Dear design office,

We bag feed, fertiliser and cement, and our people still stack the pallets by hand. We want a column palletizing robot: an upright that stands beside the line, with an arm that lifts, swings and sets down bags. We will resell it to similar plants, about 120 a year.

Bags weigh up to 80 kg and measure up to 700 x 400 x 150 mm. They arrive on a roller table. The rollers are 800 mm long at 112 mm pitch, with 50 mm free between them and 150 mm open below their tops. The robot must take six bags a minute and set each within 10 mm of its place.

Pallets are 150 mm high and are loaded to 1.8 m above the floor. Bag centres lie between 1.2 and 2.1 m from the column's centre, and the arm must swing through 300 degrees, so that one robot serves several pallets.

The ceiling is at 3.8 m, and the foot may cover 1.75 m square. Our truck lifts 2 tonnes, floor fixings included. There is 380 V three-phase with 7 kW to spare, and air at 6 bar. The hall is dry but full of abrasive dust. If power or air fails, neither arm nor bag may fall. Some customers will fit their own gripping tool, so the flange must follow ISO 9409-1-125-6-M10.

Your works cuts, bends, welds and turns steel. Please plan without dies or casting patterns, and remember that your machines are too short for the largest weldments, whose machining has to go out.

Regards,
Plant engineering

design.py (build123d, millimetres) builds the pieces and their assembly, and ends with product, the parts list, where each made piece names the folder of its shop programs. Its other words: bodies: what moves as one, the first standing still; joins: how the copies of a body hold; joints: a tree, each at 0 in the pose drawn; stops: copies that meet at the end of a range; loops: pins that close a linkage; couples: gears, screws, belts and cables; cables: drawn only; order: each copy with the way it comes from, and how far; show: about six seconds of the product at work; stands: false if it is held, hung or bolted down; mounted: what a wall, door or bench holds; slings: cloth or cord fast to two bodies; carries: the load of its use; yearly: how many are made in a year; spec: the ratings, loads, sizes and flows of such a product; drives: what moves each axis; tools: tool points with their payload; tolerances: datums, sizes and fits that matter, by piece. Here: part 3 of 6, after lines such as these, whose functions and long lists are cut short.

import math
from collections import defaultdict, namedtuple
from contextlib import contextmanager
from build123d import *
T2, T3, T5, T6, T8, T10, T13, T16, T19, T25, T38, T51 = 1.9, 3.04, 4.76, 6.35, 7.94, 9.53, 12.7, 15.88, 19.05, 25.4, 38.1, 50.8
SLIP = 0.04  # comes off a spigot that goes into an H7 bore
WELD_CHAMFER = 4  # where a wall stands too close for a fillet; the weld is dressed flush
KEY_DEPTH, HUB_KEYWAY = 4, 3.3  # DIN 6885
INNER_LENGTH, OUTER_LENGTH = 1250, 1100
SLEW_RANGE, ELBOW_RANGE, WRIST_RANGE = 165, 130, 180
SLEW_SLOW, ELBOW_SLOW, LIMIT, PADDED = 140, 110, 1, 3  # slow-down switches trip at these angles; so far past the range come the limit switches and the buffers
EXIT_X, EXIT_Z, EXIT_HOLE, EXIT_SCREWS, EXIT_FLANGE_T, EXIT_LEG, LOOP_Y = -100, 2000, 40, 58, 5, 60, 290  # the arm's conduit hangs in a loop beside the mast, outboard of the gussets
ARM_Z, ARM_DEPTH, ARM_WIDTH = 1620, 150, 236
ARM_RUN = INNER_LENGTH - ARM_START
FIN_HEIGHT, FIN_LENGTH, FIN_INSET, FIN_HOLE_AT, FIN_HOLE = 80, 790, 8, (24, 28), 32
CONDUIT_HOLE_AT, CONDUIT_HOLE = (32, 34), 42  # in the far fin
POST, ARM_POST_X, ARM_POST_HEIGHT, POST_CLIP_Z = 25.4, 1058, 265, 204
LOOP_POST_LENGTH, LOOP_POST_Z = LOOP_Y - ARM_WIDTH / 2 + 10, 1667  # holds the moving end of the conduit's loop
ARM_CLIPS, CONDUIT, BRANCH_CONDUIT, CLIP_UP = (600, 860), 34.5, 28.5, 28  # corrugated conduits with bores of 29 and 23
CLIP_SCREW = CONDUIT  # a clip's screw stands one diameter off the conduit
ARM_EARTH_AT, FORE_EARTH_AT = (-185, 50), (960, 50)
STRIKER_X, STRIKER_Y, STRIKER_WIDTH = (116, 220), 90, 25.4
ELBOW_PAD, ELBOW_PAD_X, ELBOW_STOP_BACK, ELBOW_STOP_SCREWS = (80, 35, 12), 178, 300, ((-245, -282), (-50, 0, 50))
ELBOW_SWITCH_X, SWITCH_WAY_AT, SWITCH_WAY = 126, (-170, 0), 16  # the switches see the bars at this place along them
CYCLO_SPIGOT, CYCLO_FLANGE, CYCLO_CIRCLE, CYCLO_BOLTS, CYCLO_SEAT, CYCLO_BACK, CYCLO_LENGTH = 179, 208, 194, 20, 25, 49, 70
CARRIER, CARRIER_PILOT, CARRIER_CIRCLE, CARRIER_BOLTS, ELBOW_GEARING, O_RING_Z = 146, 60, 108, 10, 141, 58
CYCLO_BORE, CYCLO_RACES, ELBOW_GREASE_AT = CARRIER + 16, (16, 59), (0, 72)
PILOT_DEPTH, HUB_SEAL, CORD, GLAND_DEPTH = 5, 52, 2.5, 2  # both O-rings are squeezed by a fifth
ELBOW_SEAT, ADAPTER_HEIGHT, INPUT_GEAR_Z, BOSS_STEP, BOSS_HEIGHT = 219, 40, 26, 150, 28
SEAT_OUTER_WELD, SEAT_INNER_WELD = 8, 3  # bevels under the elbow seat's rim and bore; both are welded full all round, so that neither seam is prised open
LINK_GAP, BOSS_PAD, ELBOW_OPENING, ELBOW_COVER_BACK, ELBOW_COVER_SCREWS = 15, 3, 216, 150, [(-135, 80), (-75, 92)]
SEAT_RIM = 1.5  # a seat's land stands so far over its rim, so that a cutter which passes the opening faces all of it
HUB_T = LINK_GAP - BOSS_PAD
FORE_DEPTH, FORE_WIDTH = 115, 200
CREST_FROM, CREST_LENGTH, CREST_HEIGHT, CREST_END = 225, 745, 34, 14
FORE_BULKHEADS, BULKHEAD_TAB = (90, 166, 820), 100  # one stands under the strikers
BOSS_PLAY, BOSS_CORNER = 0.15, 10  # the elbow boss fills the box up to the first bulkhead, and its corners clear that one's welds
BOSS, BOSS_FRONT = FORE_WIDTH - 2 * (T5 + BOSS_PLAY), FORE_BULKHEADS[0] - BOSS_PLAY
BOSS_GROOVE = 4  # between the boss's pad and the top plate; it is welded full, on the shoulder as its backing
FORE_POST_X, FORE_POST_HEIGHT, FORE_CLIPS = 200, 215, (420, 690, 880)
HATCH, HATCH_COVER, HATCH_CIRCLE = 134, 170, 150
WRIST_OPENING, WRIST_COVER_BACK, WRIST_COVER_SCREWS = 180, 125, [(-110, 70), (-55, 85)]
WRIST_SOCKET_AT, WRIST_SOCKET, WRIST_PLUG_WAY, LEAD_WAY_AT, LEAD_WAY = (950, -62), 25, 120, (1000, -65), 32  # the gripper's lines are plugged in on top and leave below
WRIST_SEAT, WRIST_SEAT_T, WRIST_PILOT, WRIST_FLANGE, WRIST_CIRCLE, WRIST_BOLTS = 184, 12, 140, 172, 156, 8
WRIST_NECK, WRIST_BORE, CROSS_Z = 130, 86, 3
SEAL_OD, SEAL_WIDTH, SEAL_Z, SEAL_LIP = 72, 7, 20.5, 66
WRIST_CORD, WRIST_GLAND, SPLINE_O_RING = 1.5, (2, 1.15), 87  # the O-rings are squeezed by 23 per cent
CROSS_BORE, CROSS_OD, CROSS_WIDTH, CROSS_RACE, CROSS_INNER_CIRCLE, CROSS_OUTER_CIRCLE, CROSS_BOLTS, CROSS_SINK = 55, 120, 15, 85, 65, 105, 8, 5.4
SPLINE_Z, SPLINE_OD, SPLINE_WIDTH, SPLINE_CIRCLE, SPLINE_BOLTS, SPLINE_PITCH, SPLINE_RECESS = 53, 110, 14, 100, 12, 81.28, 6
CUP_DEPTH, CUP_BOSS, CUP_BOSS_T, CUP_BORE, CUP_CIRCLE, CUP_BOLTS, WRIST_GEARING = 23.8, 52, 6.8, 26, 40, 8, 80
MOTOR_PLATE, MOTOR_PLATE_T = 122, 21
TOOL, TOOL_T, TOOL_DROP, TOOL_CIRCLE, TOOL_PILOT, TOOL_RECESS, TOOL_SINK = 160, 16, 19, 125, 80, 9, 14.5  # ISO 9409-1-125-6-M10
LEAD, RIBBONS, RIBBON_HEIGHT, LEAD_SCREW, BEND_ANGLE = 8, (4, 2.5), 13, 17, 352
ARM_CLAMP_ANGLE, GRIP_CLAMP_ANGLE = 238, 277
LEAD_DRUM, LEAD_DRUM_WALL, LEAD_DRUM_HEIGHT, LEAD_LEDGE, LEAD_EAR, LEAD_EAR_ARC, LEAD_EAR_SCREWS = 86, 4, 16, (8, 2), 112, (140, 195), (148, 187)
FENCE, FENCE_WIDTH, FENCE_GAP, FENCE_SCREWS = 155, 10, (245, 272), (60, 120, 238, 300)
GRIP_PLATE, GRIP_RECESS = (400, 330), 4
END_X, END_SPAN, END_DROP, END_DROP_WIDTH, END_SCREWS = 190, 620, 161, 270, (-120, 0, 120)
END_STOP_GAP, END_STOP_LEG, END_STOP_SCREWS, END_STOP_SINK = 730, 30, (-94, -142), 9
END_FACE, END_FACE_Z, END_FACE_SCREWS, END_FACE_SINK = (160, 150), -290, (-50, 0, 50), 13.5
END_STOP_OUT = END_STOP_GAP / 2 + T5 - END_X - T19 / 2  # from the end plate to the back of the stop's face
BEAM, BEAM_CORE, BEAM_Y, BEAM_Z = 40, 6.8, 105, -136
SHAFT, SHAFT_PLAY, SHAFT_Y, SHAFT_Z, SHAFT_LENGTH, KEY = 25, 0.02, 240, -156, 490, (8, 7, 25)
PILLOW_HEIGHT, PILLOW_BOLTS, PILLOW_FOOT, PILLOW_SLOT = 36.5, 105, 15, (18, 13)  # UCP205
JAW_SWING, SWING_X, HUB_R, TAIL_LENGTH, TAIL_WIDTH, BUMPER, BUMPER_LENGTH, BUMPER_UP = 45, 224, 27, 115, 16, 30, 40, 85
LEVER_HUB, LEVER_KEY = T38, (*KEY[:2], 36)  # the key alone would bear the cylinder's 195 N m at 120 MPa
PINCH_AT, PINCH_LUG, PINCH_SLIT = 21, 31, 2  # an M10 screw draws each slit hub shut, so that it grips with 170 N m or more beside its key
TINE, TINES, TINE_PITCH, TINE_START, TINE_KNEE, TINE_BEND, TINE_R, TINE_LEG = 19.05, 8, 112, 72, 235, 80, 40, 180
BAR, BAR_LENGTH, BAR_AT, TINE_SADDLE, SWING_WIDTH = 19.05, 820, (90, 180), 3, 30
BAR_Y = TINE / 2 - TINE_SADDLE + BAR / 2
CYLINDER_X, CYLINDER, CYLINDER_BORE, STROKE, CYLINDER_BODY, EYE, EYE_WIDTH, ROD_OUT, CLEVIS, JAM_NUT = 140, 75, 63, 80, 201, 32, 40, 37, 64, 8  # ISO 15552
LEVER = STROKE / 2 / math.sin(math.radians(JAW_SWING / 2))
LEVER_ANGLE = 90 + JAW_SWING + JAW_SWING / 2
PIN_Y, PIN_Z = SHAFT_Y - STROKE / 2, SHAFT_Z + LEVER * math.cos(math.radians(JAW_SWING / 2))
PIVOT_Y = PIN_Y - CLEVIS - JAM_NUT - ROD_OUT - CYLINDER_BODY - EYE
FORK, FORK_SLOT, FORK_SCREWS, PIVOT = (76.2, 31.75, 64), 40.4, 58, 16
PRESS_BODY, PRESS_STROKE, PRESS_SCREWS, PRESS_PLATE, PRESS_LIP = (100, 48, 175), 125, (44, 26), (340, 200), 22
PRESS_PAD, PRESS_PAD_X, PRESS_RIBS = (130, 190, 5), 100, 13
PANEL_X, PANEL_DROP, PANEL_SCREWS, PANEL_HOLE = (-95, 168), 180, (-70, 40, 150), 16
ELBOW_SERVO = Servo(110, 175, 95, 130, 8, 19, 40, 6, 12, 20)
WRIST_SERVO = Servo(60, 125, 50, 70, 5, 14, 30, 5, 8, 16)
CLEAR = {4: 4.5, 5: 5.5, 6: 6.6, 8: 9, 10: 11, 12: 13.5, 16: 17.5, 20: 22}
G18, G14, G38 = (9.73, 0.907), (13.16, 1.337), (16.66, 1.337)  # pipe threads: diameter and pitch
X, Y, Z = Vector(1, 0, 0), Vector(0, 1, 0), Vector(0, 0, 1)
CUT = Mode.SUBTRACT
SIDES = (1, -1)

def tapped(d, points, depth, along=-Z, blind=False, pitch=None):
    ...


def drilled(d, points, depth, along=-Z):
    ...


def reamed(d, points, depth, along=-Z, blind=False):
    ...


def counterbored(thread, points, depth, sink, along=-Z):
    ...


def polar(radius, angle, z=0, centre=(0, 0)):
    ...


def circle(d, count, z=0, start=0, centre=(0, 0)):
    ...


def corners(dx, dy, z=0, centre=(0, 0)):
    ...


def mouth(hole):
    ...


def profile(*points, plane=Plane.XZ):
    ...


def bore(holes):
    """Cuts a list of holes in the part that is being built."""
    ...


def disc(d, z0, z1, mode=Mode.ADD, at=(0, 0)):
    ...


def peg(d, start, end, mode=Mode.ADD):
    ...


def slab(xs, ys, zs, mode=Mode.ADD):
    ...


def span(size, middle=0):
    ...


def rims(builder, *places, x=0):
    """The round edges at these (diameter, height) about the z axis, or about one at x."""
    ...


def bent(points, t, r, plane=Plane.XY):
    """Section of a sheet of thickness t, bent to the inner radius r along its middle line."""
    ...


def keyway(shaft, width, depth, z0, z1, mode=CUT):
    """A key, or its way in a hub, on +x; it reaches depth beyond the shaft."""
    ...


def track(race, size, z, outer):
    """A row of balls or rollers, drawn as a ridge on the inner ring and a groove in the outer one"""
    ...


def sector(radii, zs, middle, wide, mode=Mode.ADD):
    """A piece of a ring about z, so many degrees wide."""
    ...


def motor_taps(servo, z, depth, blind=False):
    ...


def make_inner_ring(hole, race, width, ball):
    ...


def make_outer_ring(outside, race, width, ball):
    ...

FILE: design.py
def nosed(back, width):
    """A strip that ends in a half round about the origin."""
    with BuildSketch() as sketch:
        Circle(width / 2)
        Rectangle(back, width, align=(Align.MAX, Align.CENTER))
    return sketch.sketch


def both_sides(points, z, shift=0):
    return [(x + shift, side * y, z) for x, y in points for side in SIDES]


ARM_EARTH_TAP = tapped(5, [(*ARM_EARTH_AT, T8)], T8)
ARM_COVER_TAPS = tapped(5, both_sides(ELBOW_COVER_SCREWS, T8), T8)
ARM_CLIP_TAPS = tapped(5, [(x - INNER_LENGTH, CLIP_SCREW, T8) for x in ARM_CLIPS], T8)


def on_striker(side, angle, x, out=0):
    """Where the place x along a striker, so far out from its face, lies with the elbow at this angle."""
    return (Rot(0, 0, side * angle) * Pos(x, side * (STRIKER_Y + out))).position


ELBOW_STOP_TAPS = tapped(8, [(x, y, 0) for x in ELBOW_STOP_SCREWS[0] for y in ELBOW_STOP_SCREWS[1]], T8, Z)
ELBOW_SWITCH_TAPS = tapped(12, [on_striker(side, trip, ELBOW_SWITCH_X) for side in SIDES for trip in (ELBOW_SLOW, ELBOW_RANGE + LIMIT)], T8, Z, pitch=1)
ELBOW_STOP_HOLES, ELBOW_STOP_SINK = drilled(CLEAR[8], [tap.at for tap in ELBOW_STOP_TAPS], T13, Z), 18


def make_inner_bottom_plate():
    with BuildPart() as plate:
        extrude(nosed(ARM_RUN, ARM_WIDTH), T8)
        disc(CYCLO_SPIGOT + 2, 0, T8, CUT)
        bore(ELBOW_STOP_TAPS + ELBOW_SWITCH_TAPS)
    return plate.part


def elbow_stop_blank():
    near, far = (on_striker(1, ELBOW_RANGE + PADDED, x, ELBOW_PAD[1]) for x in span(ELBOW_PAD[0], ELBOW_PAD_X))
    edge = [(near.X, near.Y), (far.X, far.Y), (-ELBOW_STOP_BACK, far.Y)]
    with BuildPart() as stop:
        with BuildSketch() as outline:
            Polygon(*edge, *[(x, -y) for x, y in edge[::-1]], align=None)
            fillet(outline.vertices().group_by(Axis.X)[0], 10)
        extrude(amount=T13, dir=Z)
    return stop.part


def make_elbow_stop():
    with BuildPart() as stop:
        add(elbow_stop_blank())
        with Locations([mouth(hole) for hole in ELBOW_STOP_HOLES]):
            CounterSinkHole(CLEAR[8] / 2, ELBOW_STOP_SINK / 2, counter_sink_angle=90)
    return stop.part


def make_elbow_pad():
    with BuildPart() as pad:
        Box(*ELBOW_PAD)
    return pad.part


def make_inner_top_plate():
    with BuildPart() as plate:
        extrude(nosed(ARM_RUN, ARM_WIDTH), T8)
        disc(ELBOW_OPENING, 0, T8, CUT)
        disc(SWITCH_WAY, 0, T8, CUT, SWITCH_WAY_AT)
        bore(ARM_COVER_TAPS + ARM_CLIP_TAPS + ARM_EARTH_TAP)
    return plate.part


def web(length, depth, t):
    with BuildPart() as plate:
        slab((0, length), (0, depth - 2 * t), (0, t))
    return plate.part


def nose(width, depth, t):
    with BuildPart() as shell:
        disc(width, 0, depth - 2 * t)
        disc(width - 2 * t, 0, depth - 2 * t, CUT)
        split(bisect_by=Plane.YZ)
    return shell.part


def bulkhead(width, depth, t, tab=0):
    with BuildPart() as plate:
        with BuildSketch() as outline:
            Rectangle(width - 2 * t, depth - 2 * t)
            chamfer(outline.vertices(), 10)
            SlotOverall(width / 2, depth * 0.4, mode=CUT)
            if tab:  # it is welded from outside, in a slot of the top plate
                with Locations((0, (depth - t) / 2)):
                    Rectangle(tab, t)
        extrude(amount=t)
    return plate.part


def make_inner_web():
    return web(ARM_RUN, ARM_DEPTH, T8)


def make_inner_nose():
    return nose(ARM_WIDTH, ARM_DEPTH, T8)


def make_inner_bulkhead():
    return bulkhead(ARM_WIDTH, ARM_DEPTH, T8)


def arm_fin(at, hole):
    with BuildPart() as fin:
        with BuildSketch():
            Polygon((0, 0), (FIN_LENGTH, 0), (FIN_LENGTH, 8), (0, FIN_HEIGHT), align=None)
            with Locations(at):
                Circle(hole / 2, mode=CUT)
        extrude(amount=T8)
    return fin.part


def make_inner_fin():
    return arm_fin(FIN_HOLE_AT, FIN_HOLE)


def make_conduit_fin():
    return arm_fin(CONDUIT_HOLE_AT, CONDUIT_HOLE)


ARM_POST_TAP = tapped(5, [(0, POST / 2, POST_CLIP_Z)], 12, -Y, True)
FORE_POST_TAP = tapped(5, [(0, 0, FORE_POST_HEIGHT)], 12, blind=True)
LOOP_POST_TAP = tapped(5, [(0, POST / 2, LOOP_Y - ARM_WIDTH / 2 - CLIP_SCREW)], 12, -Y, True)


def make_inner_post():
    with BuildPart() as post:
        slab(span(POST), span(POST), (0, ARM_POST_HEIGHT))
        bore(ARM_POST_TAP)
    return post.part


def make_loop_post():
    with BuildPart() as post:
        slab(span(POST), span(POST), (0, LOOP_POST_LENGTH))
        bore(LOOP_POST_TAP)
    return post.part


ELBOW_SEAT_T = CYCLO_SEAT - T8
ELBOW_SEAT_TAPS = tapped(8, circle(CYCLO_CIRCLE, CYCLO_BOLTS, ELBOW_SEAT_T), ELBOW_SEAT_T)


def seat_ring(outside, land, hole, t, stock=0, bevel=WELD_CHAMFER):
    """A reducer's seat; stock stays on its bore and on its land until the arm is welded."""
    with BuildPart() as ring:
        disc(outside, 0, t - SEAT_RIM)
        disc(land, 0, t + stock)
        disc(hole - 2 * stock, 0, t + stock, CUT)
        chamfer(rims(ring, (hole - 2 * stock, t + stock)), 1 + 2 * stock)
        chamfer(rims(ring, (outside, t - SEAT_RIM)), 0.5)
        chamfer(rims(ring, (outside, 0)), bevel)
    return ring.part


def elbow_seat_ring(stock=0):
    with BuildPart() as ring:
        add(seat_ring(ELBOW_SEAT, CYCLO_FLANGE, CYCLO_SPIGOT, ELBOW_SEAT_T, stock, SEAT_OUTER_WELD))
        chamfer(rims(ring, (CYCLO_SPIGOT - 2 * stock, 0)), SEAT_INNER_WELD + stock)
    return ring.part


def make_elbow_seat():
    with BuildPart() as seat:
        add(elbow_seat_ring())
        bore(ELBOW_SEAT_TAPS)
    return seat.part


def make_reducer_case():
    with BuildPart() as case:
        disc(CYCLO_SPIGOT - SLIP, 3, CYCLO_LENGTH - 2)
        groove = CYCLO_SPIGOT / 2 - GLAND_DEPTH
        revolve(profile((groove, O_RING_Z - 1.7), (groove + 3, O_RING_Z - 1.7), (groove + 3, O_RING_Z + 1.7), (groove, O_RING_Z + 1.7)), Axis.Z, mode=CUT)
        disc(CYCLO_FLANGE, CYCLO_SEAT, CYCLO_BACK)
        disc(CARRIER + 0.4, 0, CYCLO_LENGTH, CUT)
        disc(CYCLO_BORE, 3, 10, CUT)  # seat of the lip seal
        disc(CYCLO_BORE, 23, 45, CUT)  # ring of pins
        for z in CYCLO_RACES:
            track(CARRIER, 5, z, True)
        bore(drilled(CLEAR[8], circle(CYCLO_CIRCLE, CYCLO_BOLTS, CYCLO_BACK), CYCLO_BACK - CYCLO_SEAT))
    return case.part


CARRIER_TAPS = tapped(12, circle(CARRIER_CIRCLE, CARRIER_BOLTS), 20, Z)


def make_reducer_carrier():
    with BuildPart() as carrier:
        disc(CARRIER, 0, CYCLO_LENGTH)
        for z in CYCLO_RACES:
            track(CARRIER, 5, z, False)
        for z in (23.5, 34.5):  # the two cycloid discs without their lobes
            disc(CYCLO_BORE - 1, z, z + 10)
        disc(33, 0, CYCLO_LENGTH, CUT)
        disc(CARRIER_PILOT, 0, PILOT_DEPTH, CUT)
        bore(CARRIER_TAPS)
    return carrier.part


ELBOW_MOTOR_Z = CYCLO_BACK + ADAPTER_HEIGHT
INPUT_GEAR_FLOOR = ELBOW_MOTOR_Z - ELBOW_SERVO.reach - INPUT_GEAR_Z


def make_reducer_input_gear():
    with BuildPart() as gear:
        disc(22, 0, 16)
        disc(32, 16, INPUT_GEAR_FLOOR + 32)
        disc(ELBOW_SERVO.shaft, INPUT_GEAR_FLOOR, INPUT_GEAR_FLOOR + 32, CUT)
        keyway(ELBOW_SERVO.shaft, ELBOW_SERVO.key, 2.8, INPUT_GEAR_FLOOR, INPUT_GEAR_FLOOR + 32)
        disc(CLEAR[6], 0, INPUT_GEAR_FLOOR, CUT)
    return gear.part


def make_o_ring(hole, cord):
    with BuildPart() as ring:
        Torus((hole + cord) / 2, cord / 2)
    return ring.part


ADAPTER_RECESS = CYCLO_LENGTH - CYCLO_BACK + 1
ADAPTER_TAPS = motor_taps(ELBOW_SERVO, ADAPTER_HEIGHT, ADAPTER_HEIGHT - ADAPTER_RECESS)
ADAPTER_FILL_TAP = tapped(8, [(*ELBOW_GREASE_AT, ADAPTER_HEIGHT)], ADAPTER_HEIGHT - ADAPTER_RECESS, pitch=1)
ADAPTER_HOLES = ADAPTER_TAPS + ADAPTER_FILL_TAP + drilled(CLEAR[8], circle(CYCLO_CIRCLE, CYCLO_BOLTS, ADAPTER_HEIGHT), ADAPTER_HEIGHT)


def make_elbow_adapter():
    with BuildPart() as adapter:
        disc(CYCLO_FLANGE, 0, ADAPTER_HEIGHT)
        disc(CYCLO_SPIGOT, 0, ADAPTER_RECESS, CUT)
        disc(60, 0, ADAPTER_HEIGHT, CUT)
        disc(ELBOW_SERVO.spigot, ADAPTER_HEIGHT - 5, ADAPTER_HEIGHT, CUT)
        chamfer(rims(adapter, (CYCLO_SPIGOT, 0), (ELBOW_SERVO.spigot, ADAPTER_HEIGHT), (CYCLO_FLANGE, 0), (CYCLO_FLANGE, ADAPTER_HEIGHT)), 1)
        bore(ADAPTER_HOLES)
    return adapter.part


HUB_STEP = HUB_T + PILOT_DEPTH - GLAND_DEPTH
HUB_FOOT, HUB_TOP = -4, HUB_STEP + GLAND_DEPTH - 0.3
HUB_DRAIN_TAP = tapped(10, [(0, 0, HUB_FOOT)], HUB_TOP - HUB_FOOT, Z, pitch=1)  # old grease leaves here, through the hatch
HUB_HOLES = HUB_DRAIN_TAP + drilled(CLEAR[12], circle(CARRIER_CIRCLE, CARRIER_BOLTS, HUB_T), HUB_T)


def make_elbow_hub():
    with BuildPart() as hub:
        disc(CARRIER, 0, HUB_T)
        disc(CARRIER_PILOT - SLIP, HUB_FOOT, HUB_STEP)
        disc(HUB_SEAL, 0, HUB_TOP)  # an O-ring round this shuts the carrier's bore
        chamfer(rims(hub, (CARRIER_PILOT - SLIP, HUB_FOOT), (CARRIER_PILOT - SLIP, HUB_STEP), (CARRIER, 0), (CARRIER, HUB_T)), 0.8)
        bore(HUB_HOLES)
    return hub.part


def motor_cover(back, width, servo, screws):
    with BuildPart() as cover:
        extrude(nosed(back, width), T2)
        with BuildSketch():
            RectangleRounded(servo.frame + 2, servo.frame + 2, 3)
            with Locations(both_sides(screws, 0)):
                Circle(CLEAR[5] / 2)
        extrude(amount=T2, mode=CUT)
    return cover.part


def make_elbow_cover():
    with BuildPart() as cover:
        add(motor_cover(ELBOW_COVER_BACK, ARM_WIDTH, ELBOW_SERVO, ELBOW_COVER_SCREWS))
        disc(16, 0, T2, CUT, ELBOW_GREASE_AT)
    return cover.part


def make_conduit_clip(d, height):
    """The conduit runs along x; the screw is at +y."""
    with BuildPart() as clip:
        peg(d + 6, (-7.5, 0, height), (7.5, 0, height))
        slab(span(15), span(14), (0, height))
        slab(span(15), (0, d + 8), (0, 2))
        peg(d + 1, (-7.5, 0, height), (7.5, 0, height), CUT)
        disc(CLEAR[5], 0, 2, CUT, (0, d))
    return clip.part


def make_lead_clamp():
    """It presses both ribbons, which run along x, against a wall at y = 0; the screw is at +y."""
    with BuildPart() as clamp:
        slab(span(12), (sum(RIBBONS), sum(RIBBONS) + 4), (0, RIBBON_HEIGHT))
        slab(span(12), (sum(RIBBONS), LEAD_SCREW + 6), (0, 2))
        disc(CLEAR[5], 0, 2, CUT, (0, LEAD_SCREW))
    return clamp.part


LEAD_EAR_T, LEAD_EAR_AT = 7.5, [polar(LEAD_EAR - 8, angle) for angle in LEAD_EAR_SCREWS]


def make_lead_drum():
    """It hangs under the outer arm, round the tool flange; its ear lies where the bend never comes."""
    with BuildPart() as drum:
        disc(2 * LEAD_DRUM, -LEAD_DRUM_HEIGHT, 0)
        disc(2 * (LEAD_DRUM + LEAD_LEDGE[0]), -LEAD_DRUM_HEIGHT, LEAD_LEDGE[1] - LEAD_DRUM_HEIGHT)
        sector((LEAD_DRUM - 1, LEAD_EAR), (-LEAD_EAR_T, 0), sum(LEAD_EAR_ARC) / 2, LEAD_EAR_ARC[1] - LEAD_EAR_ARC[0])
        disc(2 * (LEAD_DRUM - LEAD_DRUM_WALL), -LEAD_DRUM_HEIGHT, 0, CUT)
        bore(drilled(CLEAR[5], LEAD_EAR_AT, LEAD_EAR_T))
    return drum.part


WRIST_PLUG_THREAD, WRIST_PLUG_TAIL = 23, (24, 0, 27)


def make_wrist_socket():
    with BuildPart() as socket:
        disc(WRIST_SOCKET, -12, 0)
        extrude(hexagon(WRIST_SOCKET + 4, 0), 4)
        disc(WRIST_PLUG_THREAD, 4, 14)
    return socket.part


def make_wrist_plug():
    """Its lines leave along x."""
    with BuildPart() as plug:
        disc(28, 4, 38)
        chamfer(rims(plug, (28, 38)), 2)
        peg(2 * LEAD + 2, (0, 0, WRIST_PLUG_TAIL[2]), WRIST_PLUG_TAIL)
        disc(WRIST_PLUG_THREAD, 4, 15, CUT)
    return plug.part


# ---------------------------------------------------------------- outer arm and wrist; its plates have the elbow axis as origin

FORE_HATCH_TAPS = tapped(5, circle(HATCH_CIRCLE, 4, 0, 45), T5, Z)
FORE_COVER_TAPS = tapped(5, both_sides(WRIST_COVER_SCREWS, T5, OUTER_LENGTH), T5)
FORE_CLIP_TAPS = tapped(5, [(x, CLIP_SCREW, T5) for x in FORE_CLIPS], T5)
FORE_EARTH_TAP = tapped(5, [(*FORE_EARTH_AT, T5)], T5)
FORE_CLAMP_TAP = tapped(5, [polar(LEAD_DRUM + LEAD_SCREW, ARM_CLAMP_ANGLE, 0, (OUTER_LENGTH, 0))], T5, Z)
FORE_DRUM_TAPS = tapped(5, [(OUTER_LENGTH + x, y, 0) for x, y, _ in LEAD_EAR_AT], T5, Z)
FORE_SOCKET_TAP = tapped(WRIST_SOCKET, [(*WRIST_SOCKET_AT, T5)], T5, pitch=1.5)


def outer_plate(elbow_hole, wrist_hole, taps, ways=(), slots=()):
    with BuildPart() as plate:
        with BuildSketch():
            with Locations((OUTER_LENGTH / 2, 0)):
                SlotCenterToCenter(OUTER_LENGTH, FORE_WIDTH)
            for at, d in (((0, 0), elbow_hole), ((OUTER_LENGTH, 0), wrist_hole), *ways):
                with Locations(at):
                    Circle(d / 2, mode=CUT)
            for x in slots:
                with Locations((x + T5 / 2, 0)):
                    Rectangle(T5 + 0.6, BULKHEAD_TAB + 0.6, mode=CUT)
        extrude(amount=T5)
        bore(taps)
    return plate.part


def make_outer_bottom_plate():
    return outer_plate(HATCH, WRIST_PILOT + 2, FORE_HATCH_TAPS + FORE_CLAMP_TAP + FORE_DRUM_TAPS, ways=[(LEAD_WAY_AT, LEAD_WAY)])


def make_outer_top_plate():
    return outer_plate(BOSS_STEP + 2 * BOSS_GROOVE, WRIST_OPENING, FORE_COVER_TAPS + FORE_CLIP_TAPS + FORE_EARTH_TAP + FORE_SOCKET_TAP, slots=FORE_BULKHEADS)


def make_outer_web():
    return web(OUTER_LENGTH, FORE_DEPTH, T5)


def make_outer_nose():
    return nose(FORE_WIDTH, FORE_DEPTH, T5)


def make_outer_bulkhead():
    return bulkhead(FORE_WIDTH, FORE_DEPTH, T5, BULKHEAD_TAB)

def make_outer_fin():
    with BuildPart() as fin:
        with BuildSketch():
            with BuildLine():
                Polyline((0, CREST_END / 2), (0, 0), (CREST_LENGTH, 0), (CREST_LENGTH, CREST_END))
                ThreePointArc((CREST_LENGTH, CREST_END), (CREST_LENGTH / 2, CREST_HEIGHT), (0, CREST_END / 2))
            make_face()
        extrude(amount=T5, dir=Z)
    return fin.part


def make_outer_post():
    with BuildPart() as post:
        slab(span(POST), span(POST), (0, FORE_POST_HEIGHT))
        bore(FORE_POST_TAP)
    return post.part


def make_elbow_striker():
    with BuildPart() as bar:
        slab(STRIKER_X, span(STRIKER_WIDTH), (0, T13))
    return bar.part


BOSS_HOLES = drilled(CLEAR[12], circle(CARRIER_CIRCLE, CARRIER_BOLTS, BOSS_HEIGHT), BOSS_HEIGHT)


def boss_blank(stock=0):
    """Its pad stands through the top plate; stock stays on that and on the bore until the arm is welded."""
    shoulder, top, hole = BOSS_HEIGHT - BOSS_PAD - T5, BOSS_HEIGHT + stock, CARRIER_PILOT - 2 * stock
    with BuildPart() as boss:
        with BuildSketch() as outline:
            Circle(BOSS / 2)
            split(bisect_by=Plane.YZ, keep=Keep.BOTTOM)
            Rectangle(BOSS_FRONT, BOSS, align=(Align.MIN, Align.CENTER))
            chamfer(outline.vertices().group_by(Axis.X)[-1], BOSS_CORNER)
        extrude(amount=shoulder, dir=Z)
        disc(BOSS_STEP, 0, top)
        disc(hole, 0, top, CUT)
        chamfer(rims(boss, (hole, top)), 1 + 2 * stock)
        chamfer(rims(boss, (BOSS_STEP, top)), 1 + stock)
    return boss.part


def make_elbow_boss():
    with BuildPart() as boss:
        add(boss_blank())
        bore(BOSS_HOLES)
    return boss.part


def make_hatch_cover():
    with BuildPart() as cover:
        with BuildSketch():
            Circle(HATCH_COVER / 2)
            with PolarLocations(HATCH_CIRCLE / 2, 4, 45):
                Circle(CLEAR[5] / 2, mode=CUT)
        extrude(amount=T2)
    return cover.part


def make_wrist_cover():
    return motor_cover(WRIST_COVER_BACK, FORE_WIDTH, WRIST_SERVO, WRIST_COVER_SCREWS)


WRIST_SEAT_TAPS = tapped(8, circle(WRIST_CIRCLE, WRIST_BOLTS, WRIST_SEAT_T), WRIST_SEAT_T)


def make_wrist_seat():
    with BuildPart() as seat:
        add(seat_ring(WRIST_SEAT, WRIST_FLANGE, WRIST_PILOT, WRIST_SEAT_T))
        bore(WRIST_SEAT_TAPS)
    return seat.part


WRIST_FLANGE_Z, WRIST_FLANGE_T, WRIST_TOP = T5 + WRIST_SEAT_T, 15, SPLINE_Z + SPLINE_RECESS
CROSS_TOP, CROSS_TURN = CROSS_Z + CROSS_WIDTH, 7.5
SPLINE_GLAND = SPLINE_O_RING + 2 * WRIST_CORD
WRIST_SPLINE_TAPS = tapped(5, circle(SPLINE_CIRCLE, SPLINE_BOLTS, SPLINE_Z), 12, blind=True)
WRIST_CROSS_TAPS = tapped(5, circle(CROSS_OUTER_CIRCLE, CROSS_BOLTS, CROSS_TOP, CROSS_TURN), 12, Z, True)
WRIST_FLANGE_HOLES = drilled(CLEAR[8], circle(WRIST_CIRCLE, WRIST_BOLTS, WRIST_FLANGE_Z + WRIST_FLANGE_T), WRIST_FLANGE_T)


def make_wrist_housing():
    with BuildPart() as housing:
        disc(WRIST_PILOT - SLIP, CROSS_Z, WRIST_FLANGE_Z)
        disc(WRIST_FLANGE, WRIST_FLANGE_Z, WRIST_FLANGE_Z + WRIST_FLANGE_T)
        disc(WRIST_NECK, WRIST_FLANGE_Z, WRIST_TOP)
        disc(SEAL_LIP, CROSS_Z, WRIST_TOP, CUT)
        disc(SEAL_OD, SEAL_Z, WRIST_TOP, CUT)
        disc(WRIST_BORE, SEAL_Z + SEAL_WIDTH, WRIST_TOP, CUT)
        disc(SPLINE_GLAND, SPLINE_Z - WRIST_GLAND[1], SPLINE_Z, CUT)
        disc(CROSS_RACE + 7, CROSS_Z, CROSS_TOP + 1, CUT)  # clears the bearing's inner ring
        disc(CROSS_OD, CROSS_Z, CROSS_TOP, CUT)
        disc(SPLINE_OD, SPLINE_Z, WRIST_TOP, CUT)
        chamfer(rims(housing, (WRIST_PILOT - SLIP, CROSS_Z), (CROSS_OD, CROSS_Z), (SEAL_OD, SEAL_Z + SEAL_WIDTH), (SPLINE_OD, WRIST_TOP), (WRIST_NECK, WRIST_TOP),
                     (WRIST_FLANGE, WRIST_FLANGE_Z + WRIST_FLANGE_T)), 0.8)
        bore(WRIST_SPLINE_TAPS + WRIST_CROSS_TAPS + WRIST_FLANGE_HOLES)
    return housing.part


CROSS_TAPS = tapped(5, circle(CROSS_INNER_CIRCLE, CROSS_BOLTS), CROSS_WIDTH, Z)


def make_cross_outer_ring():
    with BuildPart() as ring:
        add(make_outer_ring(CROSS_OD, CROSS_RACE, CROSS_WIDTH, 4.2))
        bore(counterbored(5, circle(CROSS_OUTER_CIRCLE, CROSS_BOLTS), CROSS_WIDTH, CROSS_SINK, Z))
    return ring.part


def make_cross_inner_ring():
    with BuildPart() as ring:
        add(make_inner_ring(CROSS_BORE, CROSS_RACE, CROSS_WIDTH, 4.2))
        bore(CROSS_TAPS)
    return ring.part


def make_circular_spline():
    with BuildPart() as ring:
        disc(SPLINE_OD, 0, SPLINE_WIDTH)
        chamfer(ring.edges().filter_by(GeomType.CIRCLE), 1)
        disc(SPLINE_PITCH + 0.2, 0, SPLINE_WIDTH, CUT)  # the fine teeth are drawn as smooth faces
        bore(drilled(CLEAR[5], circle(SPLINE_CIRCLE, SPLINE_BOLTS), SPLINE_WIDTH, Z))
    return ring.part


def make_flexspline():
    r, low, boss = SPLINE_PITCH / 2 - 0.3, -CUP_DEPTH, CUP_BOSS / 2
    with BuildPart() as cup:
        revolve(profile((CUP_BORE / 2, low), (boss, low), (boss, low + 0.5), (r - 4, low + 0.5), (r - 0.5, low + 4), (r - 0.5, -1), (r, 0), (r, SPLINE_WIDTH), (r - 1.5, SPLINE_WIDTH),
                        (r - 1.5, low + 4.5), (r - 4.5, low + 1.5), (boss, low + 1.5), (boss, low + CUP_BOSS_T), (CUP_BORE / 2, low + CUP_BOSS_T)), Axis.Z)
        bore(drilled(CLEAR[8], circle(CUP_CIRCLE, CUP_BOLTS, low), CUP_BOSS_T, Z))
    return cup.part


WRIST_MOTOR_Z = SPLINE_Z + SPLINE_WIDTH + MOTOR_PLATE_T
GENERATOR_FLOOR = WRIST_MOTOR_Z - WRIST_SERVO.reach - SPLINE_Z


def make_wave_generator():
    with BuildPart() as plug:
        disc(0.95 * SPLINE_PITCH, 0, SPLINE_WIDTH - 0.3)
        revolve(profile((31, 7), (35.5, 7), (35.5, SPLINE_WIDTH), (31, SPLINE_WIDTH)), Axis.Z, mode=CUT)  # between the races of its thin bearing
        disc(31.4, 0, SPLINE_WIDTH + 6.2)
        disc(WRIST_SERVO.shaft, GENERATOR_FLOOR, SPLINE_WIDTH + 6.2, CUT)
        keyway(WRIST_SERVO.shaft, WRIST_SERVO.key, 2.3, GENERATOR_FLOOR, SPLINE_WIDTH + 6.2)
        disc(CLEAR[5], 0, GENERATOR_FLOOR, CUT)
    return plug.part


CUP_WASHER_HOLES = drilled(CLEAR[8], circle(CUP_CIRCLE, CUP_BOLTS, T5), T5)


def make_cup_washer():
    with BuildPart() as washer:
        disc(CUP_BOSS + 2, 0, T5)
        disc(CUP_BORE - 2, 0, T5, CUT)
        bore(CUP_WASHER_HOLES)
    return washer.part


MOTOR_PLATE_RECESS = 8
MOTOR_PLATE_TAPS = motor_taps(WRIST_SERVO, MOTOR_PLATE_T, MOTOR_PLATE_T - MOTOR_PLATE_RECESS)
MOTOR_PLATE_HOLES = MOTOR_PLATE_TAPS + drilled(CLEAR[5], circle(SPLINE_CIRCLE, SPLINE_BOLTS, MOTOR_PLATE_T), MOTOR_PLATE_T)


def make_wrist_motor_plate():
    with BuildPart() as plate:
        disc(MOTOR_PLATE, -SPLINE_RECESS, MOTOR_PLATE_T)
        disc(SPLINE_OD, -SPLINE_RECESS, 0, CUT)
        disc(WRIST_BORE, 0, MOTOR_PLATE_RECESS, CUT)
        disc(SPLINE_GLAND, 0, WRIST_GLAND[1], CUT)
        disc(WRIST_SERVO.spigot, 0, MOTOR_PLATE_T, CUT)
        disc(WRIST_SERVO.spigot + 2 * WRIST_GLAND[0], MOTOR_PLATE_T - WRIST_GLAND[1], MOTOR_PLATE_T, CUT)
        chamfer(rims(plate, (WRIST_SERVO.spigot, MOTOR_PLATE_T - WRIST_GLAND[1])), 0.3)
        chamfer(rims(plate, (SPLINE_OD, -SPLINE_RECESS), (MOTOR_PLATE, MOTOR_PLATE_T), (MOTOR_PLATE, -SPLINE_RECESS)), 0.8)
        bore(MOTOR_PLATE_HOLES)
    return plate.part


TOOL_SHOULDER, TOOL_HUB = TOOL_DROP + CROSS_Z, TOOL_DROP + SPLINE_Z - CUP_DEPTH
TOOL_SCREWS, TOOL_DOWEL = circle(TOOL_CIRCLE, 6, 0, 30), (TOOL_CIRCLE / 2, 0, 0)
TOOL_TAPS = tapped(10, TOOL_SCREWS, TOOL_T, Z)
TOOL_CUP_TAPS = tapped(8, circle(CUP_CIRCLE, CUP_BOLTS, TOOL_HUB), 16, blind=True)
TOOL_FACE_HOLES = (TOOL_TAPS + reamed(10, [TOOL_DOWEL], TOOL_T, Z)
                   + counterbored(5, circle(CROSS_INNER_CIRCLE, CROSS_BOLTS, TOOL_RECESS), TOOL_SHOULDER - TOOL_RECESS, TOOL_SINK - TOOL_RECESS, Z))


def make_tool_flange():
    with BuildPart() as flange:
        disc(TOOL, 0, TOOL_T)
        disc(CROSS_RACE - 7, 0, TOOL_SHOULDER)
        disc(CROSS_BORE, 0, TOOL_HUB)
        disc(CUP_BORE - SLIP, 0, TOOL_HUB + 4)
        disc(TOOL_PILOT, 0, TOOL_RECESS, CUT)
        chamfer(rims(flange, (TOOL, 0), (TOOL, TOOL_T), (TOOL_PILOT, 0), (CROSS_BORE, TOOL_HUB), (CUP_BORE - SLIP, TOOL_HUB + 4)), 0.8)
        bore(TOOL_FACE_HOLES + TOOL_CUP_TAPS)
    return flange.part


# ---------------------------------------------------------------- gripper

CENTRING_HEIGHT = TOOL_RECESS + GRIP_RECESS - 0.5


def make_centring_ring():
    with BuildPart() as ring:
        disc(TOOL_PILOT - SLIP, 0, CENTRING_HEIGHT)
        chamfer(ring.edges().filter_by(GeomType.CIRCLE), 0.8)
        disc(TOOL_PILOT - 14, 0, CENTRING_HEIGHT, CUT)
    return ring.part


FORKS = [(side * CYLINDER_X, side * PIVOT_Y) for side in SIDES]
GRIP_PANEL_TAPS = tapped(5, [(x, -GRIP_PLATE[1] / 2, -T13 / 2) for x in PANEL_SCREWS], 12, Y, True)
GRIP_END_HOLES = drilled(CLEAR[8], [(side * END_X, y, 0) for side in SIDES for y in END_SCREWS], T13)
GRIP_FORK_HOLES = drilled(CLEAR[8], [(x + side * FORK_SCREWS / 2, y, 0) for x, y in FORKS for side in SIDES], T13)
FENCE_TAPS = tapped(5, [polar(FENCE + FENCE_WIDTH / 2, angle) for angle in FENCE_SCREWS], T16, Z)
GRIP_CLAMP_TAP = tapped(5, [polar(FENCE - LEAD_SCREW, GRIP_CLAMP_ANGLE)], T13)
GRIP_LEAD_HOLES = GRIP_CLAMP_TAP + drilled(CLEAR[5], [tap.at for tap in FENCE_TAPS], T13)
GRIP_TOOL_HOLES = drilled(CLEAR[10], TOOL_SCREWS, T13) + reamed(10, [TOOL_DOWEL], T13) + drilled(CLEAR[6], corners(*PRESS_SCREWS, -GRIP_RECESS), T13 - GRIP_RECESS)


def make_gripper_plate():
    with BuildPart() as plate:
        with BuildSketch():
            RectangleRounded(*GRIP_PLATE, 6)
        extrude(amount=-T13)
        disc(TOOL_PILOT, -GRIP_RECESS, 0, CUT)
        chamfer(rims(plate, (TOOL_PILOT, 0)), 0.8)
        bore(GRIP_END_HOLES + GRIP_FORK_HOLES + GRIP_TOOL_HOLES + GRIP_PANEL_TAPS + GRIP_LEAD_HOLES)
    return plate.part


def make_lead_fence():
    with BuildPart() as fence:
        with BuildSketch():
            Circle(FENCE + FENCE_WIDTH)
            Circle(FENCE, mode=CUT)
            Polygon((0, 0), *[polar(2 * FENCE, angle)[:2] for angle in FENCE_GAP], align=None, mode=CUT)
        extrude(amount=T16)
        bore(FENCE_TAPS)
    return fence.part


PILLOW_Z = SHAFT_Z + PILLOW_HEIGHT
BUMPER_AT = (SHAFT_Y - (TAIL_WIDTH + BUMPER) / 2, SHAFT_Z + BUMPER_UP)
END_TOP_TAPS = tapped(8, [(y, -T13, T19 / 2) for y in END_SCREWS], 20, -Y, True)
END_PILLOW_TAPS = tapped(10, [(side * SHAFT_Y + end * PILLOW_BOLTS / 2, PILLOW_Z, T19 / 2) for side in SIDES for end in SIDES], 22, Y, True)
END_BUMPER_TAPS = tapped(10, [(side * BUMPER_AT[0], BUMPER_AT[1], T19) for side in SIDES], T19)
END_STOP_HOLES = counterbored(8, [(0, z, 0) for z in END_STOP_SCREWS], T19, END_STOP_SINK, Z)  # the heads lie flush, as the cylinders pass close by
END_HOLES = END_TOP_TAPS + END_PILLOW_TAPS + END_BUMPER_TAPS + END_STOP_HOLES + drilled(CLEAR[8], [(side * BEAM_Y, BEAM_Z, T19) for side in SIDES], T19)


def make_end_plate():
    edge = [(END_DROP_WIDTH / 2, -END_DROP), (END_DROP_WIDTH / 2, PILLOW_Z), (END_SPAN / 2, PILLOW_Z), (END_SPAN / 2, -T13 - 30), (END_SPAN / 2 - 60, -T13)]
    with BuildPart() as plate:
        with BuildSketch() as outline:
            Polygon(*edge, *[(-y, z) for y, z in edge[::-1]], align=None)
            fillet(outline.vertices(), 5)
        extrude(amount=T19)
        bore(END_HOLES)
    return plate.part


END_STOP_TAPS = tapped(8, [(0, z, T16 / 2) for z in END_STOP_SCREWS], 22, X, True)
END_FACE_TAPS = tapped(6, [(END_STOP_OUT, END_FACE_Z + z, T16 / 2) for z in END_FACE_SCREWS], 14, X, True)


def make_end_stop_arm():
    """x runs out from the end plate, y up."""
    near, far = END_STOP_OUT, END_STOP_OUT + END_STOP_LEG
    with BuildPart() as arm:
        with BuildSketch():
            Polygon((0, -76), (far - 20, -118), (far, -138), (far, -361), (near, -361), (near, -190), (near - 30, -158), (0, -158), align=None)
        extrude(amount=T16, dir=Z)
        bore(END_STOP_TAPS + END_FACE_TAPS)
    return arm.part


END_FACE_HOLES = drilled(CLEAR[6], [(0, z, T5) for z in END_FACE_SCREWS], T5)


def make_end_stop_face():
    """Its upper side, with the broken edges, looks at the bag."""
    with BuildPart() as face:
        with BuildSketch():
            RectangleRounded(*END_FACE, 12)
        extrude(amount=T5)
        chamfer(face.edges().group_by(Axis.Z)[-1], 1.5)
        with Locations([mouth(hole) for hole in END_FACE_HOLES]):
            CounterSinkHole(CLEAR[6] / 2, END_FACE_SINK / 2, counter_sink_angle=90)
    return face.part


BEAM_LENGTH = 2 * END_X - T19
BEAM_TAPS = tapped(8, [(0, 0, -BEAM_LENGTH / 2)], 22, Z) + tapped(8, [(0, 0, BEAM_LENGTH / 2)], 22)


def beam_section():
    with BuildSketch() as sketch:
        Rectangle(BEAM, BEAM)
        for angle in range(0, 360, 90):  # slots for M8 hammer nuts
            Polygon((8, -4), (14, -10), (16, -10), (16, -4), (21, -4), (21, 4), (16, 4), (16, 10), (14, 10), (8, 4), align=None, rotation=angle, mode=CUT)
    return sketch.sketch


def make_beam():
    with BuildPart() as beam:
        extrude(beam_section(), BEAM_LENGTH / 2, both=True)
        disc(BEAM_CORE, *span(BEAM_LENGTH), CUT)
        bore(BEAM_TAPS)
    return beam.part


def make_pillow_block():
    """The shaft runs along z through the origin; the foot is at +y."""
    with BuildPart() as housing:
        disc(69, *span(27))
        extrude(profile((-38, PILLOW_HEIGHT - PILLOW_FOOT), (-32, 0), (32, 0), (38, PILLOW_HEIGHT - PILLOW_FOOT), plane=Plane.XY), 11, both=True)
        slab(span(140), (PILLOW_HEIGHT - PILLOW_FOOT, PILLOW_HEIGHT), span(38))
        disc(38.4, *span(40), CUT)
        track(38, 4, 0, True)
        with BuildSketch(Plane.XZ.offset(-PILLOW_HEIGHT)):
            with GridLocations(PILLOW_BOLTS, 0, 2, 1):
                SlotOverall(*PILLOW_SLOT)
        extrude(amount=PILLOW_FOOT, mode=CUT)
    return housing.part


INSERT_TAP = tapped(6, [(0, -16.85, 16.5)], 5, Y, pitch=1)


def make_pillow_insert():
    with BuildPart() as ring:
        disc(33.7, -14.3, 19.8)
        disc(37.6, *span(17))
        track(38, 4, 0, False)
        disc(SHAFT, -14.3, 19.8, CUT)
        bore(INSERT_TAP)
    return ring.part


LEVER_X = CYLINDER_X + T16 / 2 - LEVER_HUB / 2  # the hub's middle; the arm lies flush with its outer end
KEY_SEATS = ((-SWING_X, KEY), (LEVER_X, LEVER_KEY), (SWING_X, KEY))


def make_jaw_shaft():
    with BuildPart() as shaft:
        disc(SHAFT - SHAFT_PLAY, *span(SHAFT_LENGTH))
        chamfer(shaft.edges().filter_by(GeomType.CIRCLE), 1)
        with BuildSketch(Plane.YZ.offset(SHAFT / 2 - KEY_DEPTH)):
            for z, (wide, _, long) in KEY_SEATS:
                with Locations((0, z)):
                    SlotOverall(long, wide, rotation=90)
        extrude(amount=5, mode=CUT)
    return shaft.part


def make_key(wide, high, long):
    with BuildPart() as key:
        with BuildSketch(Plane.YZ):
            SlotOverall(long, wide, rotation=90)
        extrude(amount=high)
    return key.part


def hub_outline():
    """The hub of a lever or swing arm, with the lug for its pinch screw at -y."""
    with BuildSketch() as sketch:
        with Locations((0, -PINCH_LUG / 2)):
            Rectangle(2 * HUB_R, PINCH_LUG)
        chamfer(sketch.vertices().group_by(Axis.Y)[0], 1.5)
        Circle(HUB_R)
    return sketch.sketch


def hub_holes(t):
    """The bore of a hub, and its pinch screw's thread and clearance hole."""
    jaw = HUB_R - PINCH_SLIT / 2
    return reamed(SHAFT, [(0, 0, t)], t), tapped(10, [(-HUB_R, -PINCH_AT, t / 2)], jaw, X), drilled(CLEAR[10], [(HUB_R, -PINCH_AT, t / 2)], jaw, -X)


def clamp_hub(t):
    keyway(SHAFT, KEY[0], HUB_KEYWAY, 0, t)
    slab(span(PINCH_SLIT), (-PINCH_LUG, 0), (0, t), CUT)


LEVER_STEP = HUB_R + 8
LEVER_HOLES = sum(hub_holes(LEVER_HUB), []) + reamed(16, [polar(LEVER, LEVER_ANGLE, LEVER_HUB)], T16)


def lever_blank():
    with BuildPart() as lever:
        with BuildSketch():
            add(hub_outline())
            with Locations(polar(LEVER, LEVER_ANGLE)):
                Circle(19)
            Polygon((0, -HUB_R + 3), (LEVER, -14), (LEVER, 14), (0, HUB_R - 3), align=None, rotation=LEVER_ANGLE)
        extrude(amount=LEVER_HUB)
    return lever.part


def make_jaw_lever():
    with BuildPart() as lever:
        add(lever_blank())
        with BuildSketch():  # the arm is thinned to pass the clevis
            Polygon((LEVER_STEP, -LEVER), (2 * LEVER, -LEVER), (2 * LEVER, LEVER), (LEVER_STEP, LEVER), align=None, rotation=LEVER_ANGLE)
        extrude(amount=LEVER_HUB - T16, mode=CUT)
        bore(LEVER_HOLES)
        clamp_hub(LEVER_HUB)
    return lever.part


SWING_FACE = BAR_Y + BAR / 2
SWING_BAR_TAPS = tapped(8, [(x, SWING_FACE, T19 / 2) for x in BAR_AT], 18, Y, True)
SWING_HOLES = sum(hub_holes(T19), []) + SWING_BAR_TAPS


def swing_arm_blank():
    """x runs down the tines' upper legs; the arm passes outside the bars, clear of the bag. The tail stands upright on its bumper when the jaw is open."""
    with BuildPart() as arm:
        with BuildSketch():
            add(hub_outline())
            knee, toe, back = BAR_AT[0] - 15, BAR_AT[1] + 15, SWING_FACE + SWING_WIDTH
            Polygon((0, -HUB_R + 5), (knee, SWING_FACE), (toe, SWING_FACE), (toe, back), (knee - 15, back), (0, HUB_R - 5), align=None)
            SlotCenterPoint(polar(TAIL_LENGTH / 2, 90 + JAW_SWING)[:2], (0, 0), TAIL_WIDTH)
        extrude(amount=T19)
    return arm.part


def make_swing_arm():
    with BuildPart() as arm:
        add(swing_arm_blank())
        bore(SWING_HOLES)
        clamp_hub(T19)
    return arm.part


TINES_AT = [TINE_PITCH * (k - (TINES - 1) / 2) for k in range(TINES)]
BAR_HOLES = drilled(CLEAR[6], [(0, BAR / 2, z) for z in TINES_AT], BAR - TINE_SADDLE + 1, -Y) + drilled(CLEAR[8], [(0, BAR / 2, side * SWING_X) for side in SIDES], BAR, -Y)


def make_tine_bar():
    with BuildPart() as bar:
        slab(span(BAR), span(BAR), span(BAR_LENGTH))
        for z in TINES_AT:  # a saddle keeps each tine from rolling
            peg(TINE, (-BAR, -BAR_Y, z), (BAR, -BAR_Y, z), CUT)
        bore(BAR_HOLES)
    return bar.part


TINE_TAPS = tapped(6, [(x, TINE / 2, 0) for x in BAR_AT], 12.6, -Y, True)
TINE_TIP = 3


def make_tine():
    with BuildPart() as tine:
        with BuildLine():
            FilletPolyline((TINE_START, 0), (TINE_KNEE, 0), polar(TINE_LEG, -TINE_BEND, centre=(TINE_KNEE, 0)), radius=TINE_R)
        with BuildSketch(Plane.YZ.offset(TINE_START)):
            Circle(TINE / 2)
        sweep()
        chamfer([face.edge() for face in tine.faces().filter_by(GeomType.PLANE)], TINE_TIP)
        bore(TINE_TAPS)
    return tine.part


FORK_PIN = -T13 - PIN_Z
FORK_TAPS = tapped(8, [(side * FORK_SCREWS / 2, 0, 0) for side in SIDES], 20, blind=True)
FORK_CHEEK = (FORK[0] - FORK_SLOT) / 2
FORK_PIN_HOLES = reamed(PIVOT, [(-FORK[0] / 2, 0, -FORK_PIN)], FORK_CHEEK, X) + tapped(12, [(FORK[0] / 2, 0, -FORK_PIN)], FORK_CHEEK, -X)
FORK_BRIDGE = 26


def make_cylinder_fork():
    with BuildPart() as fork:
        slab(span(FORK[0]), span(FORK[1]), (-FORK[2], 0))
        slab(span(FORK_SLOT), span(FORK[1]), (-FORK[2], -FORK_BRIDGE), CUT)
        bore(FORK_TAPS + FORK_PIN_HOLES)
    return fork.part


CYLINDER_CAP, CYLINDER_FRONT = 40.5, EYE + CYLINDER_BODY
CYLINDER_PORTS = tapped(G38[0], [(-CYLINDER / 2, 0, z) for z in (EYE + CYLINDER_CAP / 2, CYLINDER_FRONT - CYLINDER_CAP / 2)], 10, X, pitch=G38[1])


def make_cylinder_barrel():
    """The rear eye is the origin, its pin along x; the rod points to +z."""
    with BuildPart() as barrel:
        for z in (EYE - 10, CYLINDER_FRONT - CYLINDER_CAP):
            slab(span(CYLINDER), span(CYLINDER), (z, z + CYLINDER_CAP + 10 * (z < EYE)))
        fillet(barrel.edges().filter_by(Axis.Z), 6.5)
        with BuildSketch(Plane.XY.offset(EYE + CYLINDER_CAP)):
            RectangleRounded(CYLINDER - 3, CYLINDER - 3, 8)
            with PolarLocations(CYLINDER / 2 - 1.5, 4):
                Rectangle(6, 5.2, mode=CUT)  # sensor slots
        extrude(amount=CYLINDER_BODY - 2 * CYLINDER_CAP)
        disc(45, CYLINDER_FRONT, CYLINDER_FRONT + 27)
        peg(2 * PIVOT, (-EYE_WIDTH / 2, 0, 0), (EYE_WIDTH / 2, 0, 0))
        slab(span(EYE_WIDTH), span(2 * PIVOT), (0, EYE - 10))
        peg(PIVOT + 0.05, (-EYE_WIDTH / 2, 0, 0), (EYE_WIDTH / 2, 0, 0), CUT)
        disc(CYLINDER_BORE, EYE + CYLINDER_CAP, CYLINDER_FRONT - CYLINDER_CAP, CUT)
        disc(20.2, EYE + CYLINDER_CAP, CYLINDER_FRONT + 27, CUT)
        bore(CYLINDER_PORTS)
    return barrel.part


SWITCH_LENGTH = 28
SWITCH_ALONG = (EYE + CYLINDER_CAP + 6, CYLINDER_FRONT - CYLINDER_CAP - 6 - SWITCH_LENGTH)  # on each cylinder one tells that its jaw is open, one that it is shut


def make_cylinder_switch():
    with BuildPart() as switch:
        slab(span(5.2), (-4.5, 1), (0, SWITCH_LENGTH))
    return switch.part


ROD_SHOULDER = CYLINDER_FRONT + ROD_OUT


def make_cylinder_rod():
    with BuildPart() as rod:
        disc(CYLINDER_BORE - 0.2, EYE + CYLINDER_CAP + 0.1, CYLINDER_FRONT - CYLINDER_CAP - STROKE - 0.1)
        disc(20, EYE + CYLINDER_CAP + 0.1, ROD_SHOULDER)
        disc(16, ROD_SHOULDER, ROD_SHOULDER + 32)
    return rod.part


def make_rod_clevis():
    with BuildPart() as clevis:
        disc(26, 0, 24)
        slab(span(32), span(32), (24, CLEVIS + 19))
        chamfer(clevis.edges().group_by(Axis.Z)[-1].filter_by(Axis.X), 8)
        slab(span(16.2), span(32), (CLEVIS - 32, CLEVIS + 19), CUT)
        disc(16, 0, CLEVIS - 32, CUT)
        peg(16, (-16, 0, CLEVIS), (16, 0, CLEVIS), CUT)
    return clevis.part


def make_clevis_pin():
    with BuildPart() as pin:
        disc(22, 0, 4)
        disc(15.95, -32.1, 0)
        disc(15.2, -33.2, 0)
        disc(15.95, -36, -33.2)
    return pin.part


PIVOT_SHOULDER = 60
SHOULDER_SCREWS = {12: (10, 16, 18, 9, 6), 16: (12, 18, 24, 11, 8)}  # ISO 7379: thread, its length, head, its height, and key


def make_shoulder_screw(d, shoulder):
    """z = 0 is the shoulder that seats."""
    thread, length, head, high, key = SHOULDER_SCREWS[d]
    with BuildPart() as screw:
        disc(thread, -length, 0)
        disc(d - 0.03, 0, shoulder)
        disc(head, shoulder, shoulder + high)
        extrude(hexagon(key, shoulder + high), -0.55 * high, mode=CUT)
    return screw.part


FITTING, CHECK_VALVE, PILOT_PORT = 22, 32, (18, 0, 13)
NEEDLE_Z, NEEDLE_STEPS = 13, ((9, 10), (6, 14))  # a flow control's lock nut and needle: diameter and reach of each
CHECK_NEEDLE_OUT = 4  # they stand so much further out of the check valve's wider body


def make_air_fitting(thread, tube, length=FITTING, pilot_port=False):
    with BuildPart() as fitting:
        disc(thread, -7, 0)
        extrude(hexagon(thread + 3, 0), 6)
        disc(tube + 6, 6, length)
        if pilot_port:
            peg(9, (0, 0, PILOT_PORT[2]), PILOT_PORT)
        disc(tube - 2, -7, length, CUT)
    return fitting.part


def needle(way, out=0):
    """The lock nut and needle of a flow control, toward +x or -x."""
    for d, reach in NEEDLE_STEPS:
        peg(d, (way * 3, 0, NEEDLE_Z), (way * (reach + out), 0, NEEDLE_Z))


def make_check_valve():
    """Its needle throttles the air that leaves as the jaw opens; it is set for 0.5 s a stroke and locked."""
    with BuildPart() as valve:
        add(make_air_fitting(G38[0], 6, CHECK_VALVE, True))
        disc(20, 6, CHECK_VALVE - 10)
        peg(7, (0, 0, PILOT_PORT[2]), (0, -14, PILOT_PORT[2]))  # button that vents the cylinder by hand
        needle(-1, CHECK_NEEDLE_OUT)
    return valve.part


def make_jaw_flow_control():
    """It throttles the air that leaves as the jaw shuts, likewise to 0.5 s; the check valve's pilot line branches off on the valve bank's side of the needle."""
    with BuildPart() as valve:
        add(make_air_fitting(G38[0], 6, pilot_port=True))
        needle(-1)
    return valve.part


def make_flow_control():
    """It throttles the air that leaves the press cylinder; the needle is set for 300 mm/s and locked."""
    with BuildPart() as valve:
        add(make_air_fitting(G18[0], 6))
        needle(1)
    return valve.part


PRESS_TAPS = tapped(6, corners(*PRESS_SCREWS), 12)
PRESS_PORTS = tapped(G18[0], [(0, -PRESS_BODY[1] / 2, z) for z in (-20, 20 - PRESS_BODY[2])], 7, Y, pitch=G18[1])
PRESS_SLOT_X, PRESS_SWITCH_Z = 20, (-20 - SWITCH_LENGTH, 15 - PRESS_BODY[2])
PRESS_FACE = -PRESS_BODY[2] - 12
PRESS_FACE_TAPS = tapped(6, corners(*PRESS_SCREWS, PRESS_FACE), 10, Z)
PRESS_GUIDES = [(side * 37, 0) for side in SIDES]


def make_press_cylinder():
    with BuildPart() as body:
        slab(span(PRESS_BODY[0]), span(PRESS_BODY[1]), (-PRESS_BODY[2], 0))
        fillet(body.edges().filter_by(Axis.Z), 3)
        disc(32, 14 - PRESS_BODY[2], -16, CUT)
        disc(16.2, -PRESS_BODY[2], -16, CUT)
        for guide in PRESS_GUIDES:
            disc(16.1, -PRESS_BODY[2], -4, CUT, guide)
        slab(span(5.2, PRESS_SLOT_X), span(9, -PRESS_BODY[1] / 2), (-PRESS_BODY[2], 0), CUT)  # sensor slot
        bore(PRESS_TAPS + PRESS_PORTS)
    return body.part


def make_press_slide():
    with BuildPart() as slide:
        slab(span(PRESS_BODY[0]), span(PRESS_BODY[1]), (PRESS_FACE, PRESS_FACE + 10))
        disc(16, PRESS_FACE, -16.1)
        disc(31.8, 14.1 - PRESS_BODY[2] + PRESS_STROKE, -16.1)
        for guide in PRESS_GUIDES:
            disc(16, PRESS_FACE, -6, at=guide)
        bore(PRESS_FACE_TAPS)
    return slide.part


def make_press_plate():
    y, lip = PRESS_PLATE[1] / 2, PRESS_LIP * math.cos(math.radians(45))
    with BuildPart() as plate:
        extrude(bent([(-y - lip, lip - T3 / 2), (-y, -T3 / 2), (y, -T3 / 2), (y + lip, lip - T3 / 2)], T3, 4, Plane.YZ), PRESS_PLATE[0] / 2, both=True)
        bore(drilled(CLEAR[6], corners(*PRESS_SCREWS), T3))
    return plate.part


def make_press_pad():
    long, wide, t = PRESS_PAD
    with BuildPart() as pad:
        slab(span(long), span(wide), (-t, 0))
        with BuildSketch(Plane.XY.offset(-t)):
            with GridLocations(long / PRESS_RIBS, 0, PRESS_RIBS - 1, 1):
                Rectangle(4, wide)
        extrude(amount=2, mode=CUT)
    return pad.part


# The units on the valve panel stand on z = 0, x and y as the panel is seen
REGULATOR_SCREWS, VALVE_SCREWS, IO_BOX_SCREWS = [(-12, 14), (12, -14)], [(-72, 0), (72, 0)], [(-45, 0), (45, 0)]
